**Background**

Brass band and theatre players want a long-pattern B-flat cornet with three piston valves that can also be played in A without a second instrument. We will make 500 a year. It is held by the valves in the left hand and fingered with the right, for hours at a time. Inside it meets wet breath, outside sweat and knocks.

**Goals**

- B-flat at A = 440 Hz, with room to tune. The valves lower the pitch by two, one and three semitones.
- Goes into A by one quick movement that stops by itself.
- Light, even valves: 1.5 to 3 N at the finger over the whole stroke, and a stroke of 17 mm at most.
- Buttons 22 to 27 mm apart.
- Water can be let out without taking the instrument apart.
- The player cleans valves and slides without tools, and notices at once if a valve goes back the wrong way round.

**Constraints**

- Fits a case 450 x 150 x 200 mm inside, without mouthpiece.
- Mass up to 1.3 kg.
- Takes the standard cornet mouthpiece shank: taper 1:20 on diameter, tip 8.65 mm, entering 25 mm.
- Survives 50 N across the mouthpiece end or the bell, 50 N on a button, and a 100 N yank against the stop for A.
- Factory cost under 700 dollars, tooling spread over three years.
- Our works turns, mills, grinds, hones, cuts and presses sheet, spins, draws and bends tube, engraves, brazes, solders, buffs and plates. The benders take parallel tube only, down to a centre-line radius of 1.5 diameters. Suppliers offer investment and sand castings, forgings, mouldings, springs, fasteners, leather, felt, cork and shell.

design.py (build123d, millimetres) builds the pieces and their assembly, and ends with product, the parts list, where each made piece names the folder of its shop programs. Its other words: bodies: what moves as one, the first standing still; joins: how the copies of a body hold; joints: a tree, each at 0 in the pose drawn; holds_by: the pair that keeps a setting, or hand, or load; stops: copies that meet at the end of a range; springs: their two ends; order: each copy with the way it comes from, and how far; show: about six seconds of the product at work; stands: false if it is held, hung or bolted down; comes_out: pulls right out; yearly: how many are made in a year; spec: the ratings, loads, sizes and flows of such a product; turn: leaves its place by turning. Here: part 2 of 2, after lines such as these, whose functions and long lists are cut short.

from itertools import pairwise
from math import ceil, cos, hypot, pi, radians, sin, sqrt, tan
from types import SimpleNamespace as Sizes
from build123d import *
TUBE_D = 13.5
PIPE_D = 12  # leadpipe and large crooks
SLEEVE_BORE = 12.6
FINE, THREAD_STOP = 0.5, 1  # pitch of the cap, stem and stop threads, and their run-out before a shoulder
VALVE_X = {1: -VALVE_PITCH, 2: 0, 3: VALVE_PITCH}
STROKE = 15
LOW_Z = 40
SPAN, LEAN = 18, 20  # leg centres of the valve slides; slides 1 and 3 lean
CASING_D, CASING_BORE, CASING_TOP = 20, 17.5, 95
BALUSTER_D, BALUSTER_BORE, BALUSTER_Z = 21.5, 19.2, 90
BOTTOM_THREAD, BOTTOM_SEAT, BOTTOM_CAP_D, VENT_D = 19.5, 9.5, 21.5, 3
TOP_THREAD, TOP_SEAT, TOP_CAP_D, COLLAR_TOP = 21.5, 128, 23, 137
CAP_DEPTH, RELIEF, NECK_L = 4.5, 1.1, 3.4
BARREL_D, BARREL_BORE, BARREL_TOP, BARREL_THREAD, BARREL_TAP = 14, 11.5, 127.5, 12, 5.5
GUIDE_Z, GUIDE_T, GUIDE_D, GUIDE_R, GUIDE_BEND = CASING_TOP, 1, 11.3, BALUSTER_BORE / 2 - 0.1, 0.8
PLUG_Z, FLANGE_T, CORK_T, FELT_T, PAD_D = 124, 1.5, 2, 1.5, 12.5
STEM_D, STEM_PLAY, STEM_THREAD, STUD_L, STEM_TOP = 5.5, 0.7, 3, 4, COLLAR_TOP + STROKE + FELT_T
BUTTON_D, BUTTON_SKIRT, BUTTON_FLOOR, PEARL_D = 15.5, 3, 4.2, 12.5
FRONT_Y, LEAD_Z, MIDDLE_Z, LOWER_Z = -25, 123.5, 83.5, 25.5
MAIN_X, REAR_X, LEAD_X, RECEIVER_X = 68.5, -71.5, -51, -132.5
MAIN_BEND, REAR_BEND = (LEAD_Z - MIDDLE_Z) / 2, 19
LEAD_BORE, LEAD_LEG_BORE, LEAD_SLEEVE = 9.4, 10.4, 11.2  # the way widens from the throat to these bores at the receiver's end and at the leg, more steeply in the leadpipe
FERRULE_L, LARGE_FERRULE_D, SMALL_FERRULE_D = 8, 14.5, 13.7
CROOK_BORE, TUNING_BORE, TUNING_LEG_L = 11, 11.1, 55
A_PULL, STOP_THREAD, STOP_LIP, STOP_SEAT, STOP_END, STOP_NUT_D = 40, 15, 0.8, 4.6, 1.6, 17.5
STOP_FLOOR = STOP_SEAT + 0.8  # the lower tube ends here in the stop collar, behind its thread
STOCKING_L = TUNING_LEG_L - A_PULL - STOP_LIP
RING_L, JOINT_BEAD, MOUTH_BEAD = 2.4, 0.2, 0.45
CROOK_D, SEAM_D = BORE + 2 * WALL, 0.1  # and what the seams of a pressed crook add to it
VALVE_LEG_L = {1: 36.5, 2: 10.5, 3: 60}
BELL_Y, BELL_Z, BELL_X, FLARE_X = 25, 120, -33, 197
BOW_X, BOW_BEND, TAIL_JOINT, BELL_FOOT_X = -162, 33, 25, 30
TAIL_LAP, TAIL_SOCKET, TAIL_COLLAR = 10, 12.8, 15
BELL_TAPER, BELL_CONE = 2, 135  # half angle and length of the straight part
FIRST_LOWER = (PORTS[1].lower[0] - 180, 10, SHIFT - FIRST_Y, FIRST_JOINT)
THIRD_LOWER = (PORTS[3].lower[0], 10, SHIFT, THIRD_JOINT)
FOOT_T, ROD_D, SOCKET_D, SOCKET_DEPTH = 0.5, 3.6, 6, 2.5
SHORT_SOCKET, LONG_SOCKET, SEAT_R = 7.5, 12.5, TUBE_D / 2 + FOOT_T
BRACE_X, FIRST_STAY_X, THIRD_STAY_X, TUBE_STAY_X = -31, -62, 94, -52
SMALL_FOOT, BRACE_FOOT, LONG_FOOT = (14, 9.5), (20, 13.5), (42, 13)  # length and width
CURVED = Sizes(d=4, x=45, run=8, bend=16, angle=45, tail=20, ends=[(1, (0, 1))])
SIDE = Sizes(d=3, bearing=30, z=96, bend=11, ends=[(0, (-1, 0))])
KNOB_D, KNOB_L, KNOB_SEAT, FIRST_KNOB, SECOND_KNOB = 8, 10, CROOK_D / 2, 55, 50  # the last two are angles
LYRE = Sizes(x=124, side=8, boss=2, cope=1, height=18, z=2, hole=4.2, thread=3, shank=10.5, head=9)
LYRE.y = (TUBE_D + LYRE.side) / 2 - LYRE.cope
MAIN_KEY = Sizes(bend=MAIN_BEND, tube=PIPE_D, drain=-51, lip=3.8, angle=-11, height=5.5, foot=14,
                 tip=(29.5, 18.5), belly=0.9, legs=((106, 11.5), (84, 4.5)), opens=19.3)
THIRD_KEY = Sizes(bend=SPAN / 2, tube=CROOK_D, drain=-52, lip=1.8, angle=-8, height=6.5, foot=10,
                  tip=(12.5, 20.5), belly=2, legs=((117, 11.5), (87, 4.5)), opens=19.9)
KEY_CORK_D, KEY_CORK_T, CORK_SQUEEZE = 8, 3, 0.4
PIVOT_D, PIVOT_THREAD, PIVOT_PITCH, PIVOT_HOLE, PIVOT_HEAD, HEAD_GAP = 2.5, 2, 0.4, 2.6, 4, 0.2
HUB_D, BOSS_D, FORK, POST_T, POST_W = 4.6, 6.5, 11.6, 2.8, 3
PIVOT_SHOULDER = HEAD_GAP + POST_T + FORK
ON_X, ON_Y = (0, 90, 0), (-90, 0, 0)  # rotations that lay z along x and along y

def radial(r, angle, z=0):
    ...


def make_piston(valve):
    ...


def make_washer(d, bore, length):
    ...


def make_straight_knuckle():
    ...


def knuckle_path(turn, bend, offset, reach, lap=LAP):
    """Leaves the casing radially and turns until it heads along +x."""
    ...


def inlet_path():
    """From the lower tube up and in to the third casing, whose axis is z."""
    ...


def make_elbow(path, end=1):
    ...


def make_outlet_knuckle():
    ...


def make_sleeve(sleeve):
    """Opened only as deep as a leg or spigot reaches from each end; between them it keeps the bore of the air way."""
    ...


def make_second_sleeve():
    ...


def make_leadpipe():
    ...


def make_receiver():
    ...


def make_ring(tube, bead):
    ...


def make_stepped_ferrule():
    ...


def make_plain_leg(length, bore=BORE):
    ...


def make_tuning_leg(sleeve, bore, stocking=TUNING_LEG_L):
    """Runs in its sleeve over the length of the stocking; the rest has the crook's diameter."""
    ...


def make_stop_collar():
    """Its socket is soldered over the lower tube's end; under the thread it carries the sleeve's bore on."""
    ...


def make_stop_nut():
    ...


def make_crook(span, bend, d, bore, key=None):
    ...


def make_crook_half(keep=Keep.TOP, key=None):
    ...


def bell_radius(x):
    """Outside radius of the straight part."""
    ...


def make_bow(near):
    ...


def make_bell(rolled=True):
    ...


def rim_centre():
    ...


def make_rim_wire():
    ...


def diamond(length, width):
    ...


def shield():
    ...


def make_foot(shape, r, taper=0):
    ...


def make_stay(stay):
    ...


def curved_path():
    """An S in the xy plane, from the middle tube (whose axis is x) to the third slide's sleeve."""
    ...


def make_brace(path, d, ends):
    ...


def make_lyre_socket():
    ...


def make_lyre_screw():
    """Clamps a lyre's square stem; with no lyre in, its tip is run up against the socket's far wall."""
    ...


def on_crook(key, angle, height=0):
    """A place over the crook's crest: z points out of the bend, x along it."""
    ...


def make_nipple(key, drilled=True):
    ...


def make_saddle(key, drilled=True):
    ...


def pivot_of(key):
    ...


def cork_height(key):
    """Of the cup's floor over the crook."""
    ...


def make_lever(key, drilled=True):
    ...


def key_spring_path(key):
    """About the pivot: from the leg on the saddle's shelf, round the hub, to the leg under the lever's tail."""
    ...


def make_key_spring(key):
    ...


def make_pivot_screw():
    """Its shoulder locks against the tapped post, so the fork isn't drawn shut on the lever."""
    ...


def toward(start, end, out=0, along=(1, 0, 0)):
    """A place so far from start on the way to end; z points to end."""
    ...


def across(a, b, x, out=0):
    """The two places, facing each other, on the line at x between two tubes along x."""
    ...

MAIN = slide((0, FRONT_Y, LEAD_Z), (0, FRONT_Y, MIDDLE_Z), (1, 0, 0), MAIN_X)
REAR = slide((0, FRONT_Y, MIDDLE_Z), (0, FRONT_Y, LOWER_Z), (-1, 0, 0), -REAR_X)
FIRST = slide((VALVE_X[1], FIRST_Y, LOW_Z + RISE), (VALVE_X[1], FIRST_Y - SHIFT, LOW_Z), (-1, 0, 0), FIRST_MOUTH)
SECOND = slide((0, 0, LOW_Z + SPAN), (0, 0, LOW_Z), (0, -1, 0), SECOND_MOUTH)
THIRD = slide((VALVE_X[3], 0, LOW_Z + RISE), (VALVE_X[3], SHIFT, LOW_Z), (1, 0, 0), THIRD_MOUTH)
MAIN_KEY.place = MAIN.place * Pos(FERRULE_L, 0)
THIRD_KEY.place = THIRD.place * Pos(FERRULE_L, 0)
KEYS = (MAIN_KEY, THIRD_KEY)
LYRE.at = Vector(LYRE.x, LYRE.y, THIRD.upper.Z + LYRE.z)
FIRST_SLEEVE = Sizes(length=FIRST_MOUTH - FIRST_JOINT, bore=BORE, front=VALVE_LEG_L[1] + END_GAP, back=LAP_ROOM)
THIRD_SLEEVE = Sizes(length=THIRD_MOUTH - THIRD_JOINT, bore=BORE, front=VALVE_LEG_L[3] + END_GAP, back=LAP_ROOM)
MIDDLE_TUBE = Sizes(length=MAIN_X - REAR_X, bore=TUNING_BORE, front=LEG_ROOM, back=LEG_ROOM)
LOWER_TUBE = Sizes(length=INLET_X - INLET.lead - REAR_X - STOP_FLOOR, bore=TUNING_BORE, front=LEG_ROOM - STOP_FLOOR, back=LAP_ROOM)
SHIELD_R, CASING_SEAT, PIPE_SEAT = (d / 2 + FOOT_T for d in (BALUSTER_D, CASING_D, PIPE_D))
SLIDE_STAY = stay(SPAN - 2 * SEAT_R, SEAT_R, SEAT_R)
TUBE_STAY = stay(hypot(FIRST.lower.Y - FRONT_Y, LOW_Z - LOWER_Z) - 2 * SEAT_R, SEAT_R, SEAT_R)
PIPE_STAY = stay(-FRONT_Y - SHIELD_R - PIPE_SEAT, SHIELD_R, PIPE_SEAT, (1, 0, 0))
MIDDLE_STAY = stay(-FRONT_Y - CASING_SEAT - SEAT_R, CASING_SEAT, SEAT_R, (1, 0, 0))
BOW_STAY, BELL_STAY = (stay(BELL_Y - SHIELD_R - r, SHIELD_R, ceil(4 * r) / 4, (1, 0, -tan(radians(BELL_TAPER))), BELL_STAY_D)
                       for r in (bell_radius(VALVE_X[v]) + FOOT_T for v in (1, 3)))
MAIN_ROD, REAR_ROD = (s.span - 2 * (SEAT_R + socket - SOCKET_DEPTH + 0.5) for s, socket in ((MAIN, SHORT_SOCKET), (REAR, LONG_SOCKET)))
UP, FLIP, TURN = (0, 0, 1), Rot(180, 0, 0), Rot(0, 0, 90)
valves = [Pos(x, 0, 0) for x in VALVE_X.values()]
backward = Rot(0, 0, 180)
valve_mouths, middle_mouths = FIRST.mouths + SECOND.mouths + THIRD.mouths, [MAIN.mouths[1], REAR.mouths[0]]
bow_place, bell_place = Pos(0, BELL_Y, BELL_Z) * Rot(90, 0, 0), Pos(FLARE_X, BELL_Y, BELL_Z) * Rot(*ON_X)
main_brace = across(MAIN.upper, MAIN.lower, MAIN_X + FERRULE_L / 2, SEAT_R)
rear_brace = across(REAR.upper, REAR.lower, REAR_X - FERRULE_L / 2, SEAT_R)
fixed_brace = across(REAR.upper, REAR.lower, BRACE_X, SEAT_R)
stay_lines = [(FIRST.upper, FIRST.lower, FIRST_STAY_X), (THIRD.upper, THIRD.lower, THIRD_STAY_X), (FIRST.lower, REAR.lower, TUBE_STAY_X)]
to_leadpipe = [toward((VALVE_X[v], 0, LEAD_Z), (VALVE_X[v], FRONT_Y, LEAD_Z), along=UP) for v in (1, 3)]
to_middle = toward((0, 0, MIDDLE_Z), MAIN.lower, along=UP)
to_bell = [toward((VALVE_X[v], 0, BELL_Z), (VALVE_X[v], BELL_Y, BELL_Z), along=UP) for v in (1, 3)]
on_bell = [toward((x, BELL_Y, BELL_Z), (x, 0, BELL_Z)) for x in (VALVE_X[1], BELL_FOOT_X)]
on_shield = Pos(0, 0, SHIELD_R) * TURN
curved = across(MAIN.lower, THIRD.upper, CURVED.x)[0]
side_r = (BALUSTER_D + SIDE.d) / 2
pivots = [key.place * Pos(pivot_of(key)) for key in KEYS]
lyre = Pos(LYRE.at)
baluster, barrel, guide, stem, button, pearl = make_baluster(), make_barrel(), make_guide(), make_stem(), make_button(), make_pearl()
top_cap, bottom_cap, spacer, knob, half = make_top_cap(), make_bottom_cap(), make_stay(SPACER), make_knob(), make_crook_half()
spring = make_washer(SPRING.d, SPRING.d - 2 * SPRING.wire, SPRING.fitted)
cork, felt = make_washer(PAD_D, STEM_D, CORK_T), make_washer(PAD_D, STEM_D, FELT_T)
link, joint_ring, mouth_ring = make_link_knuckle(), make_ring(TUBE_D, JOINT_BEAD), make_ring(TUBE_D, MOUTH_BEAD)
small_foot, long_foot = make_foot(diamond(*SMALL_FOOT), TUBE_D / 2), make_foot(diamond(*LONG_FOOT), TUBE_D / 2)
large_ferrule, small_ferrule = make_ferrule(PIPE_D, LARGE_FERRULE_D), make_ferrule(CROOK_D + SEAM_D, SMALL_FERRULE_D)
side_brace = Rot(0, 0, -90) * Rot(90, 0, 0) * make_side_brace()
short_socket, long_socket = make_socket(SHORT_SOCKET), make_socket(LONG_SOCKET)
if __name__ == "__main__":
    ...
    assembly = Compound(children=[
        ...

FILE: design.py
        Pos(VALVE_X[1], 0, LOW_Z) * backward * make_elbow(knuckle_path(*FIRST_LOWER)),  # First lower knuckle-1
        Plane(THIRD.upper, (0, 1, 0), (1, 0, 0)).location * make_straight_knuckle(),  # Third upper knuckle-1
        Pos(VALVE_X[3], 0, LOW_Z) * make_elbow(knuckle_path(*THIRD_LOWER)),  # Third lower knuckle-1

        Pos(VALVE_X[1], 0, LOW_Z) * backward * FLIP * make_outlet_knuckle(),  # Outlet knuckle-1
        valves[2] * make_elbow(inlet_path(), 0),  # Inlet elbow-1
        valves[0] * make_piston(1),  # First piston-1
        valves[1] * make_piston(2),  # Second piston-1
        valves[2] * make_piston(3),  # Third piston-1
        *[v * barrel for v in valves],  # Barrel
        *[v * Pos(0, 0, GUIDE_Z) * guide for v in valves],  # Guide
        *[v * Pos(0, 0, GUIDE_Z + GUIDE_T) * spring for v in valves],  # Valve spring
        *[v * stem for v in valves],  # Stem
        *[v * Pos(0, 0, BARREL_TOP + FLANGE_T) * cork for v in valves],  # Stem cork
        *[v * Pos(0, 0, z) * felt for z in (BARREL_TOP + FLANGE_T + CORK_T, STEM_TOP - FELT_T) for v in valves],  # Felt
        *[v * top_cap for v in valves],  # Top cap
        *[v * bottom_cap for v in valves],  # Bottom cap
        *[v * button for v in valves],  # Button
        *[v * Pos(0, 0, STEM_TOP + BUTTON_FLOOR) * pearl for v in valves],  # Pearl
        *[m * make_sleeve(FIRST_SLEEVE) for m in FIRST.mouths],  # First sleeve
        *[m * make_second_sleeve() for m in SECOND.mouths],  # Second sleeve
        *[m * make_sleeve(THIRD_SLEEVE) for m in THIRD.mouths],  # Third sleeve
        MAIN.mouths[0] * make_leadpipe(),  # Leadpipe-1
        Pos(RECEIVER_X, FRONT_Y, LEAD_Z) * Rot(*ON_X) * make_receiver(),  # Receiver-1
        MAIN.mouths[1] * make_sleeve(MIDDLE_TUBE),  # Middle tube-1
        REAR.mouths[1] * Pos(0, 0, -STOP_FLOOR) * make_sleeve(LOWER_TUBE),  # Lower tube-1
        *[m * Pos(0, 0, RING_L - FIRST_SLEEVE.length) * joint_ring for m in FIRST.mouths],  # Joint ring
        *[m * Pos(0, 0, RING_L - THIRD_SLEEVE.length) * joint_ring for m in THIRD.mouths],  # Joint ring
        REAR.mouths[1] * Pos(0, 0, RING_L - STOP_FLOOR - LOWER_TUBE.length) * joint_ring,  # Joint ring-5
        *[m * mouth_ring for m in valve_mouths + middle_mouths],  # Mouth ring
        MAIN.mouths[0] * make_ring(PIPE_D, MOUTH_BEAD),  # Leadpipe ring-1
        REAR.mouths[1] * make_stop_collar(),  # Stop collar-1
        REAR.mouths[1] * make_stop_nut(),  # Stop nut-1
        bow_place * make_bow(near=True),  # Bell bow-1
        bow_place * make_bow(near=False),  # Far bow half-1
        bell_place * make_bell(),  # Bell-1
        bell_place * make_rim_wire(),  # Rim wire-1
        *[place * small_foot for line in stay_lines for place in across(*line)],  # Small foot
        toward(MAIN.lower, (0, 0, MIDDLE_Z)) * small_foot,  # Small foot-7
        *[place * make_foot(diamond(*BRACE_FOOT), TUBE_D / 2) for place in across(REAR.upper, REAR.lower, BRACE_X)],  # Brace foot
        curved * long_foot,  # Long foot-1
        across(MAIN.lower, THIRD.upper, CURVED.x + (curved_path() @ 1).X - CURVED.tail / 2)[1] * long_foot,  # Long foot-2
        *[place * make_foot(shield(), BALUSTER_D / 2) for place in to_leadpipe + to_bell],  # Shield
        to_middle * make_foot(diamond(*SMALL_FOOT), CASING_D / 2),  # Casing foot-1
        *[toward((VALVE_X[v], FRONT_Y, LEAD_Z), (VALVE_X[v], 0, LEAD_Z)) * make_foot(diamond(*SMALL_FOOT), PIPE_D / 2) for v in (1, 3)],  # Pipe foot
        on_bell[0] * make_foot(diamond(*SMALL_FOOT), bell_radius(VALVE_X[1]), BELL_TAPER),  # Throat foot-1
        on_bell[1] * make_foot(diamond(*LONG_FOOT), bell_radius(BELL_FOOT_X), BELL_TAPER),  # Bell foot-1
        *[across(*line, SEAT_R)[0] * TURN * make_stay(SLIDE_STAY) for line in stay_lines[:2]],  # Slide stay
        across(*stay_lines[2], SEAT_R)[0] * TURN * make_stay(TUBE_STAY),  # Tube stay-1
        *[place * on_shield * make_stay(PIPE_STAY) for place in to_leadpipe],  # Pipe stay
        to_middle * Pos(0, 0, CASING_SEAT) * TURN * make_stay(MIDDLE_STAY),  # Middle stay-1
        to_bell[0] * on_shield * make_stay(BOW_STAY),  # Bow stay-1
        to_bell[1] * on_shield * make_stay(BELL_STAY),  # Bell stay-1
        curved * Rot(90, 0, 0) * make_brace(curved_path(), CURVED.d, CURVED.ends),  # Curved brace-1
        Pos(Vector(VALVE_X[1], 0) + radial(side_r, 180 + SIDE.bearing)) * side_brace,  # Side brace-1
        Pos(Vector(VALVE_X[3], 0) + radial(side_r, -SIDE.bearing)) * side_brace,  # Side brace-2
        *[place * TURN * short_socket for place in main_brace],  # Short socket
        *[place * TURN * long_socket for place in rear_brace + fixed_brace],  # Long socket
        main_brace[0] * Pos(0, 0, SHORT_SOCKET - SOCKET_DEPTH + 0.5) * make_washer(ROD_D, 0, MAIN_ROD),  # Main rod-1
        *[brace[0] * Pos(0, 0, LONG_SOCKET - SOCKET_DEPTH + 0.5) * make_washer(ROD_D, 0, REAR_ROD) for brace in (rear_brace, fixed_brace)],  # Rear rod
        lyre * make_lyre_socket(),  # Lyre socket-1
        lyre * Pos(0, -LYRE.hole / 2, 0) * Rot(*ON_Y) * make_lyre_screw(),  # Lyre screw-1
        MAIN.place * make_crook(MAIN.span, MAIN_BEND, PIPE_D, CROOK_BORE, MAIN_KEY),  # Main crook-1
        REAR.place * make_crook(REAR.span, REAR_BEND, PIPE_D, CROOK_BORE),  # Rear crook-1
        *[s.place * side * half for s in (FIRST, SECOND) for side in (Rot(), FLIP)],  # Crook half
        THIRD.place * make_crook_half(Keep.TOP, THIRD_KEY),  # Near drain half-1
        THIRD.place * make_crook_half(Keep.BOTTOM, THIRD_KEY),  # Far drain half-1
        *[m * large_ferrule for m in (MAIN.mouths[0], REAR.mouths[1])],  # Large ferrule
        *[m * make_stepped_ferrule() for m in middle_mouths],  # Stepped ferrule
        *[m * small_ferrule for m in valve_mouths],  # Small ferrule
        MAIN.mouths[0] * make_tuning_leg(LEAD_SLEEVE, LEAD_LEG_BORE),  # Leadpipe leg-1
        *[m * make_plain_leg(TUNING_LEG_L, TUNING_BORE) for m in middle_mouths],  # Tuning leg
        REAR.mouths[1] * make_tuning_leg(SLEEVE_BORE, TUNING_BORE, STOCKING_L),  # Stop leg-1
        *[m * make_plain_leg(VALVE_LEG_L[1]) for m in FIRST.mouths],  # First leg
        *[m * make_plain_leg(VALVE_LEG_L[2]) for m in SECOND.mouths],  # Second leg
        *[m * make_plain_leg(VALVE_LEG_L[3]) for m in THIRD.mouths],  # Third leg
        *[FIRST.place * Pos(FERRULE_L, 0) * on_crook(THIRD_KEY, a) * TURN * knob for a in (FIRST_KNOB, -FIRST_KNOB)],  # Knob
        SECOND.place * Pos(FERRULE_L + SPAN / 2, 0) * Rot(0, 90 + SECOND_KNOB, 0) * Pos(0, 0, CROOK_D / 2) * knob,  # Knob-3
        MAIN_KEY.place * on_crook(MAIN_KEY, MAIN_KEY.drain) * make_nipple(MAIN_KEY),  # Main nipple-1
        THIRD_KEY.place * on_crook(THIRD_KEY, THIRD_KEY.drain) * make_nipple(THIRD_KEY),  # Third nipple-1
        MAIN_KEY.place * on_crook(MAIN_KEY, MAIN_KEY.angle) * make_saddle(MAIN_KEY),  # Main saddle-1
        THIRD_KEY.place * on_crook(THIRD_KEY, THIRD_KEY.angle) * make_saddle(THIRD_KEY),  # Third saddle-1
        MAIN_KEY.place * make_lever(MAIN_KEY),  # Main lever-1
        THIRD_KEY.place * make_lever(THIRD_KEY),  # Third lever-1
        pivots[0] * make_key_spring(MAIN_KEY),  # Main key spring-1
        pivots[1] * make_key_spring(THIRD_KEY),  # Third key spring-1
        *[k.place * on_crook(k, k.drain, cork_height(k) - KEY_CORK_T) * make_washer(KEY_CORK_D, 0, KEY_CORK_T) for k in KEYS],  # Key cork
        *[p * FLIP * Pos(0, 0, PIVOT_SHOULDER - FORK / 2) * make_pivot_screw() for p in pivots],  # Pivot screw
    ])


def copies(name, *numbers):
    return [f"{name}-{n}" for n in numbers]


def thread(male, d, start, end, pitch=FINE):
    start, end = ([0, 0, z] if isinstance(z, (int, float)) else z for z in (start, end))
    return {"male": male, "d": d, "pitch": pitch, "from": start, "to": end}

STOCK = {  # material and finish: pieces
    ("brass C260", "silver"): """First casing, Second casing, Third casing, Baluster, Link knuckle, Third upper knuckle, First sleeve,
        Second sleeve, Third sleeve, Leadpipe, Middle tube, Lower tube, Joint ring, Mouth ring, Leadpipe ring, Stop collar, Bell bow,
        Far bow half, Bell, Small foot, Brace foot, Long foot, Shield, Casing foot, Pipe foot, Throat foot, Bell foot, Curved brace, Side brace,
        Main rod, Rear rod, Main crook, Rear crook, Crook half, Near drain half, Far drain half, Large ferrule, Stepped ferrule, Small ferrule""",
    ("brass C360", "silver"): """Spacer, Stem, Top cap, Bottom cap, Button, Receiver, Stop nut, Slide stay, Tube stay, Pipe stay,
        Middle stay, Bow stay, Bell stay, Short socket, Long socket, Lyre socket, Lyre screw, Knob, Pivot screw""",
    ("brass CC754S", "silver"): """First upper knuckle, First lower knuckle, Third lower knuckle, Outlet knuckle, Inlet elbow,
        Main nipple, Third nipple, Main saddle, Third saddle, Main lever, Third lever""",
    ("brass CC754S", "nickel"): "First piston, Second piston, Third piston",
    ("brass C260", "brass"): "Barrel, Guide, Rim wire",
    ("nickel silver", "nickel"): "Leadpipe leg, Tuning leg, Stop leg, First leg, Second leg, Third leg",
    ("stainless steel 304", "stainless steel"): "Valve spring",
    ("stainless spring steel 301", "stainless steel"): "Main key spring, Third key spring",
    ("cork", "cork"): "Stem cork, Key cork",
    ("felt", "felt"): "Felt",
}
PIECES = {name: {"folder": name.lower().replace(" ", "_"), "material": material, "finish": finish}
          for (material, finish), names in STOCK.items() for name in map(str.strip, names.split(","))}
PIECES["Pearl"] = {"bought": "mother-of-pearl button inlay 12.5 x 1.4", "material": "shell", "finish": "#f2eee4 plastic", "grams": 0.4}
PIECES["Bell"]["set"] = True
NAMES = {1: "First", 2: "Second", 3: "Third"}
for name, threads in {
    **{f"{n} casing": [thread(True, BOTTOM_THREAD, BOTTOM_SEAT - THREAD_STOP, BOTTOM_SEAT - NECK_L)] for n in NAMES.values()},
    "Bottom cap": [thread(False, BOTTOM_THREAD, BOTTOM_SEAT, BOTTOM_SEAT - CAP_DEPTH + RELIEF)],
    "Baluster": [thread(True, TOP_THREAD, TOP_SEAT + THREAD_STOP, TOP_SEAT + NECK_L)],
    "Top cap": [thread(False, TOP_THREAD, TOP_SEAT, TOP_SEAT + CAP_DEPTH - RELIEF)],
    "Barrel": [thread(False, BARREL_THREAD, BARREL_TOP, BARREL_TOP - BARREL_TAP)],
    "Stem": [thread(True, BARREL_THREAD, BARREL_TOP - THREAD_STOP, PLUG_Z), thread(True, STEM_THREAD, STEM_TOP + THREAD_STOP, STEM_TOP + STUD_L)],
    "Button": [thread(False, STEM_THREAD, STEM_TOP, STEM_TOP + BUTTON_FLOOR)],
    "Stop collar": [thread(True, STOP_THREAD, THREAD_STOP - STOP_SEAT, -STOP_END)],
    "Stop nut": [thread(False, STOP_THREAD, -STOP_SEAT, -STOP_END)],
    "Lyre socket": [thread(False, LYRE.thread, [0, LYRE.side / 2 + LYRE.boss, 0], [0, LYRE.hole / 2, 0])],
    "Lyre screw": [thread(True, LYRE.thread, LYRE.shank - THREAD_STOP, 0)],
    "Pivot screw": [thread(True, PIVOT_THREAD, -PIVOT_SHOULDER - THREAD_STOP, -PIVOT_SHOULDER - POST_T, PIVOT_PITCH)],
    **{f"{n} saddle": [thread(False, PIVOT_THREAD, [0, FORK / 2, k.height], [0, FORK / 2 + POST_T, k.height], PIVOT_PITCH)]
       for n, k in (("Main", MAIN_KEY), ("Third", THIRD_KEY))},
}.items():
    PIECES[name]["threads"] = threads

# Each line is a chain of pieces that are soldered one to the next. Casings with their spacers, knuckles and second sleeves, crooks
# with their fittings, and stays with their feet are torch-brazed with silver solder first, each as a group of its own.
# So is the bell: its halves are wired shut on the flare's spigot and a plug in the tail, and the laps brazed in one heat and buffed.
# Balusters, barrels, laps of tubes, rings, feet, side braces, the lyre socket and the rim wire then take lead-free soft solder
SOLDERED = """
    Baluster-1, First casing-1, Spacer-1, Second casing-1, Spacer-2, Third casing-1, Baluster-3
    First casing-1, Link knuckle-1, Second casing-1, Link knuckle-2, Third casing-1
    Second casing-1, Baluster-2
    First casing-1, First upper knuckle-1, First sleeve-1, Mouth ring-1
    First casing-1, First lower knuckle-1, First sleeve-2, Mouth ring-2
    Mouth ring-3, Second sleeve-1, Second casing-1, Second sleeve-2, Mouth ring-4
    Third casing-1, Third upper knuckle-1, Third sleeve-1, Mouth ring-5
    Third casing-1, Third lower knuckle-1, Third sleeve-2, Mouth ring-6
    Third casing-1, Inlet elbow-1, Lower tube-1, Stop collar-1
    Joint ring-1, First sleeve-1
    Joint ring-2, First sleeve-2
    Joint ring-3, Third sleeve-1
    Joint ring-4, Third sleeve-2
    Joint ring-5, Lower tube-1
    First casing-1, Outlet knuckle-1, Bell bow-1
    Outlet knuckle-1, Far bow half-1
    Bell bow-1, Far bow half-1, Bell-1, Bell bow-1
    Bell-1, Rim wire-1
    First sleeve-1, Small foot-1, Slide stay-1, Small foot-2, First sleeve-2, Small foot-5, Tube stay-1, Small foot-6, Lower tube-1
    Third sleeve-1, Small foot-3, Slide stay-2, Small foot-4, Third sleeve-2
    Second casing-1, Casing foot-1, Middle stay-1, Small foot-7, Middle tube-1, Mouth ring-7
    Mouth ring-8, Middle tube-1, Brace foot-1, Long socket-3, Rear rod-2, Long socket-4, Brace foot-2, Lower tube-1
    Middle tube-1, Long foot-1, Curved brace-1, Long foot-2, Third sleeve-1, Lyre socket-1
    Baluster-1, Shield-1, Pipe stay-1, Pipe foot-1, Leadpipe-1, Pipe foot-2, Pipe stay-2, Shield-2, Baluster-3
    Baluster-1, Side brace-1, Leadpipe-1, Side brace-2, Baluster-3
    Receiver-1, Leadpipe-1, Leadpipe ring-1
    Baluster-1, Shield-3, Bow stay-1, Throat foot-1, Bell bow-1, Bell foot-1, Bell stay-1, Shield-4, Baluster-3
    Leadpipe leg-1, Large ferrule-1, Main crook-1, Stepped ferrule-1, Tuning leg-1
    Large ferrule-1, Short socket-1, Main rod-1, Short socket-2, Stepped ferrule-1
    Main nipple-1, Main crook-1, Main saddle-1
    Tuning leg-2, Stepped ferrule-2, Rear crook-1, Large ferrule-2, Stop leg-1
    Stepped ferrule-2, Long socket-1, Rear rod-1, Long socket-2, Large ferrule-2
    First leg-1, Small ferrule-1, Crook half-1, Crook half-2, Small ferrule-2, First leg-2
    Small ferrule-2, Crook half-1, Crook half-2, Small ferrule-1
    Knob-1, Crook half-1, Knob-2, Crook half-2, Knob-1
    Second leg-1, Small ferrule-3, Crook half-3, Crook half-4, Small ferrule-4, Second leg-2
    Small ferrule-4, Crook half-3, Crook half-4, Small ferrule-3
    Knob-3, Crook half-4
    Third leg-1, Small ferrule-5, Near drain half-1, Far drain half-1, Small ferrule-6, Third leg-2
    Small ferrule-6, Near drain half-1, Far drain half-1, Small ferrule-5
    Third nipple-1, Near drain half-1, Third saddle-1, Far drain half-1, Third nipple-1
    First piston-1, Barrel-1
    Second piston-1, Barrel-2
    Third piston-1, Barrel-3"""
CHAINS = [line.strip().split(", ") for line in SOLDERED.strip().splitlines()]


def soldered_to(copy):
    found = {copy}
    for _ in CHAINS:
        found.update(*(chain for chain in CHAINS if found & set(chain)))
    return sorted(found)


def put(names, way=(0, 0, 1), travel=60, **more):
    return {"put": names.split(", "), "from": list(way), "travel": travel, **more}


def put_by(names, *moves):
    return {"put": names.split(", "), "path": [list(move) for move in moves]}


def group(name, steps, way, travel):
    return [{"group": name, "steps": steps}, put("@" + name, way, travel)]


def heading(place, *way):
    return (place * Pos(*way)).position - place.position


def valve_steps(v):
    return group(f"valve {v}", [
        put(f"{NAMES[v]} piston-1"), put(f"Barrel-{v}"),
        put(f"Guide-{v}", X, 30, turn={"at": [VALVE_X[v], 0, GUIDE_Z + GUIDE_T / 2], "axis": X, "angle": 90}),
        *(put(name) for name in (f"Valve spring-{v}", f"Stem-{v}", f"Stem cork-{v}", f"Felt-{v}", f"Top cap-{v}", f"Felt-{v + 3}",
                                 f"Button-{v}", f"Pearl-{v}"))], Z, 150)


def key_steps(name, key, n):
    """The brazed fittings, and the key that goes on last."""
    drain, saddle = (heading(key.place * on_crook(key, angle), 0, 0, 1) for angle in (key.drain, key.angle))
    return ([put(f"{name} nipple-1", drain), put(f"{name} saddle-1", saddle)],
            [*group(f"{name} key", [put(f"{name} lever-1"), put(f"Key cork-{n}", -drain, 8),
                                    put(f"{name} key spring-1", heading(key.place, 0, 0, -1))], saddle, 40),
             put(f"Pivot screw-{n}", heading(key.place, 0, 0, -1))])


def valve_slide_steps(v, s, halves, clear, fittings, key=()):
    steps = [put(halves[0]), put(halves[1], heading(s.place, 0, 0, -1)), put(f"Small ferrule-{2 * v - 1}, Small ferrule-{2 * v}", -s.pull),
             *fittings, put(f"{NAMES[v]} leg-1, {NAMES[v]} leg-2", -s.pull), *key]
    return [{"group": f"slide {v}", "steps": steps}, put_by(f"@slide {v}", s.pull * (VALVE_LEG_L[v] + 3), 70 * clear)]


def brazed(names, stacked, way, travel=70):
    """A stay or brace: its pieces are stacked one way and brazed aside, then it goes on as one."""
    names = names.split(", ")
    return group(names[len(names) // 2], [put(name, stacked) for name in names], way, travel)


def key_spring(name, key, slide_name):
    path, pivot = key_spring_path(key), key.place * Pos(pivot_of(key))
    return {"copy": f"{name} key spring-1", "from": [slide_name, (pivot * Pos(path @ 0)).position],
            "to": [f"{name.lower()} key", (pivot * Pos(path @ 1)).position]}


X, Y, Z = Vector(1, 0, 0), Vector(0, 1, 0), Vector(0, 0, 1)
RUN = 0.93  # a slide that has no stop runs in its sleeves for this share of its legs; then it is drawn right out
SLIDES = {"main slide": (MAIN, "Tuning leg-1", "Middle tube-1", round(RUN * TUNING_LEG_L)),
          "rear slide": (REAR, "Tuning leg-2", "Middle tube-1", A_PULL),
          **{f"{name.lower()} slide": (s, f"{name} leg-1", f"{name} sleeve-1", round(RUN * VALVE_LEG_L[v], 1))
             for (v, name), s in zip(NAMES.items(), (FIRST, SECOND, THIRD))}}
KEYED = [("Main", MAIN_KEY, "main slide"), ("Third", THIRD_KEY, "third slide")]
MAIN_FITTINGS, MAIN_KEY_STEPS = key_steps("Main", MAIN_KEY, 1)

product = {
    "name": "B-flat cornet",
    "yearly": 500,
    "stands": False,
    "pieces": PIECES,
    "bodies": {
        "frame": ["Second casing-1"],
        **{f"valve {v}": [f"{name} piston-1", f"Felt-{v + 3}", *(f"{piece}-{v}" for piece in ("Barrel", "Stem", "Stem cork", "Felt", "Button", "Pearl"))]
           for v, name in NAMES.items()},
        **{name: soldered_to(leg) + {"main slide": ["Pivot screw-1", "Main key spring-1"], "third slide": ["Pivot screw-2", "Third key spring-1"]}.get(name, [])
           for name, (_, leg, _, _) in SLIDES.items()},
        "main key": ["Main lever-1", "Key cork-1"],
        "third key": ["Third lever-1", "Key cork-2"],
        "lyre screw": ["Lyre screw-1"],
    },
    "joins": [*([a, b, "solder"] for a, b in dict.fromkeys(pair for chain in CHAINS for pair in zip(chain, chain[1:]))),
              *([f"{piece}-{n}", f"Button-{v}", "glue"] for v in NAMES for piece, n in (("Pearl", v), ("Felt", v + 3))),
              ["Key cork-1", "Main lever-1", "glue"], ["Key cork-2", "Third lever-1", "glue"]],
    "joints": [
        *({"name": f"valve {v}", "type": "slide", "on": "frame", "moves": f"valve {v}", "at": [x, 0, LOW_Z], "axis": -Z, "range": [0, STROKE]}
          for v, x in VALVE_X.items()),
        # Leg and sleeve aren't pressed together: stiff grease in their close fit holds and seals each slide
        *({"name": name, "type": "slide", "on": "frame", "moves": name, "at": s.mouths[0].position, "axis": s.pull, "range": [0, pull],
           "comes_out": s is not REAR, "holds_by": [leg, sleeve]} for name, (s, leg, sleeve, pull) in SLIDES.items()),
        *({"name": f"{name.lower()} key", "type": "hinge", "on": on, "moves": f"{name.lower()} key",
           "at": (key.place * Pos(pivot_of(key))).position, "axis": heading(key.place, 0, 0, 1), "range": [0, key.opens]}
          for name, key, on in KEYED),
        {"name": "lyre screw", "type": "screw", "on": "frame", "moves": "lyre screw", "at": LYRE.at, "axis": Y, "pitch": FINE,
         "range": [0, 360 * (LYRE.hole / 2 + LYRE.side / 2 + LYRE.boss) / FINE], "comes_out": True},
    ],
    "stops": [
        *({"joint": f"valve {v}", "at": at, "between": [f"Felt-{felt}", f"Top cap-{v}"]} for v in NAMES for at, felt in ((0, v), (STROKE, v + 3))),
        *({"joint": name, "at": 0, "between": [ferrule, sleeve]} for (name, (_, _, sleeve, _)), ferrule in
          zip(SLIDES.items(), copies("Stepped ferrule", 1, 2) + copies("Small ferrule", 1, 3, 5))),
        {"joint": "rear slide", "at": A_PULL, "between": ["Stop leg-1", "Stop nut-1"]},
        {"joint": "lyre screw", "at": 0, "between": ["Lyre screw-1", "Lyre socket-1"]},
        {"joint": "main key", "at": 0, "between": ["Key cork-1", "Main nipple-1"]},
        {"joint": "third key", "at": 0, "between": ["Key cork-2", "Third nipple-1"]},
        {"joint": "main key", "at": MAIN_KEY.opens, "between": ["Main lever-1", "Main crook-1"]},
        {"joint": "third key", "at": THIRD_KEY.opens, "between": ["Third lever-1", "Near drain half-1"]},
    ],
    "springs": [*({"copy": f"Valve spring-{v}", "from": ["frame", [x, 0, GUIDE_Z + GUIDE_T]], "to": [f"valve {v}", [x, 0, PLUG_Z]]}
                  for v, x in VALVE_X.items()), *(key_spring(*keyed) for keyed in KEYED)],
    # A slide's legs are soldered while they stand in their sleeves, so that they run parallel, and a barrel in a jig that lines
    # up its slots with the piston's ports; both are listed piece by piece
    "order": [
        put("Second casing-1"), put("Spacer-1, Link knuckle-1", -X), put("Spacer-2, Link knuckle-2", X),
        put("First casing-1", -X), put("Third casing-1", X),
        put("First upper knuckle-1, First lower knuckle-1", -X - Y), put("Outlet knuckle-1", Y),
        put("Third upper knuckle-1, Third lower knuckle-1", X), put("Second sleeve-1, Second sleeve-2, Inlet elbow-1", -Y),
        # The block is brazed; from here on it sees soft solder only
        put("Baluster-1, Baluster-2, Baluster-3"), put("Mouth ring-3, Mouth ring-4", -Y),
        put("First sleeve-1, First sleeve-2, Lower tube-1", -X), put("Third sleeve-1, Third sleeve-2", X),
        put("Joint ring-1, Joint ring-2, Joint ring-5", -X, 90), put("Joint ring-3, Joint ring-4", X, 110),
        *brazed("Casing foot-1, Middle stay-1, Small foot-7", -Y, -Y), put("Middle tube-1", -Y),
        *brazed("Brace foot-2, Long socket-4, Rear rod-2, Long socket-3, Brace foot-1", Z, -X),
        *brazed("Small foot-6, Tube stay-1, Small foot-5", FIRST.lower - REAR.lower - VALVE_X[1] * X, -X),
        *brazed("Small foot-2, Slide stay-1, Small foot-1", FIRST.upper - FIRST.lower, -X),
        *brazed("Small foot-4, Slide stay-2, Small foot-3", THIRD.upper - THIRD.lower, X),
        *brazed("Long foot-2, Curved brace-1, Long foot-1", Z - Y, X, 110), put("Lyre socket-1", Y),
        *brazed("Shield-1, Pipe stay-1, Pipe foot-1", -Y, -Y), *brazed("Shield-2, Pipe stay-2, Pipe foot-2", -Y, -Y),
        put("Side brace-1, Side brace-2", -Y + Z), put("Leadpipe-1", -Y), put("Receiver-1", -X),
        put("Mouth ring-1, Mouth ring-2, Mouth ring-8, Stop collar-1", -X), put("Mouth ring-5, Mouth ring-6, Mouth ring-7, Leadpipe ring-1", X),
        # The legs' seats are reamed now, before the bell's flare stands in the reamer's way
        *brazed("Shield-3, Bow stay-1, Throat foot-1", Y, Y), *brazed("Shield-4, Bell stay-1, Bell foot-1", Y, Y),
        {"group": "bell", "steps": [put("Bell bow-1"), put("Far bow half-1", Y), put("Bell-1", X), put_by("Rim wire-1", -265 * X, -40 * Z, -160 * X)]},
        {**put_by("@bell", -(TAIL_LAP + 2) * X, 80 * Y), "turn": {"at": [0, BELL_Y, LOW_Z], "axis": X, "angle": -15}},
        {"group": "main slide", "steps": [
            put("Main crook-1"), put("Large ferrule-1, Stepped ferrule-1", -X), *MAIN_FITTINGS,
            *brazed("Short socket-2, Main rod-1, Short socket-1", Z, -X), put("Leadpipe leg-1, Tuning leg-1", -X), *MAIN_KEY_STEPS]},
        put_by("@main slide", (TUNING_LEG_L + 3) * X, -40 * Y),
        *group("rear slide", [put("Rear crook-1"), put("Stepped ferrule-2, Large ferrule-2", X),
                              *brazed("Long socket-2, Rear rod-1, Long socket-1", Z, X), put("Stop nut-1", X), put("Tuning leg-2, Stop leg-1", X)], -X, 110),
        *valve_slide_steps(1, FIRST, copies("Crook half", 1, 2), -X, [put("Knob-1", Z - X), put("Knob-2", -Z - X)]),
        *valve_slide_steps(2, SECOND, copies("Crook half", 3, 4), -Y, [put("Knob-3", X - Y)]),
        *valve_slide_steps(3, THIRD, ["Near drain half-1", "Far drain half-1"], -Y, *key_steps("Third", THIRD_KEY, 2)),
        *(step for v in NAMES for step in valve_steps(v)),
        put("Bottom cap-1, Bottom cap-2, Bottom cap-3", -Z), put("Lyre screw-1", Y),
    ],
    "show": [{"move": dict(zip(("valve 1", "valve 2", "valve 3"), (STROKE * down for down in fingering))), "seconds": 0.45}
             for fingering in ((1, 0, 1), (1, 1, 0), (1, 0, 0), (0, 0, 0), (1, 1, 0), (0, 1, 0), (0, 0, 0))]
    + [{"move": {"main slide": 15, "rear slide": A_PULL}, "seconds": 1}, {"move": {"main key": MAIN_KEY.opens, "third key": THIRD_KEY.opens}, "seconds": 0.6},
       {"move": {"main slide": 0, "rear slide": 0, "main key": 0, "third key": 0}, "seconds": 1}],
    "spec": {
        "size": [406, 135, 179],
        "grams": 1180,
        "loads": [{"joint": "valve 2", "newtons": 50}, {"joint": "main key", "newtons": 30}, {"joint": "rear slide", "newtons": 100},
                  {"on": "Receiver-1", "newtons": 100, "way": X, "at": [RECEIVER_X, FRONT_Y, LEAD_Z]},
                  {"on": "Receiver-1", "newtons": 50, "way": -Z, "at": [RECEIVER_X, FRONT_Y, LEAD_Z]},
                  {"on": "Bell bow-1", "newtons": 50, "way": Y, "at": [BOW_X, BELL_Y, (LOW_Z + BELL_Z) / 2]},
                  {"on": "Bell-1", "newtons": 50, "way": -Z, "at": [FLARE_X + rim_centre().Y, BELL_Y, BELL_Z + rim_centre().X]}],
        "work": [{"drive": "valve 2", "by": "finger", "out": "valve 2", "travel": STROKE}],
        # From the receiver through the slides and valves to the bell's tail, where the way only widens
        "flows": [{"of": "air", "bar": 0.1, "in": [RECEIVER_X + 5, FRONT_Y, LEAD_Z], "out": [VALVE_X[1] - TAIL_JOINT + 2, BELL_Y, LOW_Z],
                   "open": {f"valve {v}": down for v in NAMES}, "bore": 8} for down in (0, STROKE)],
    },
}
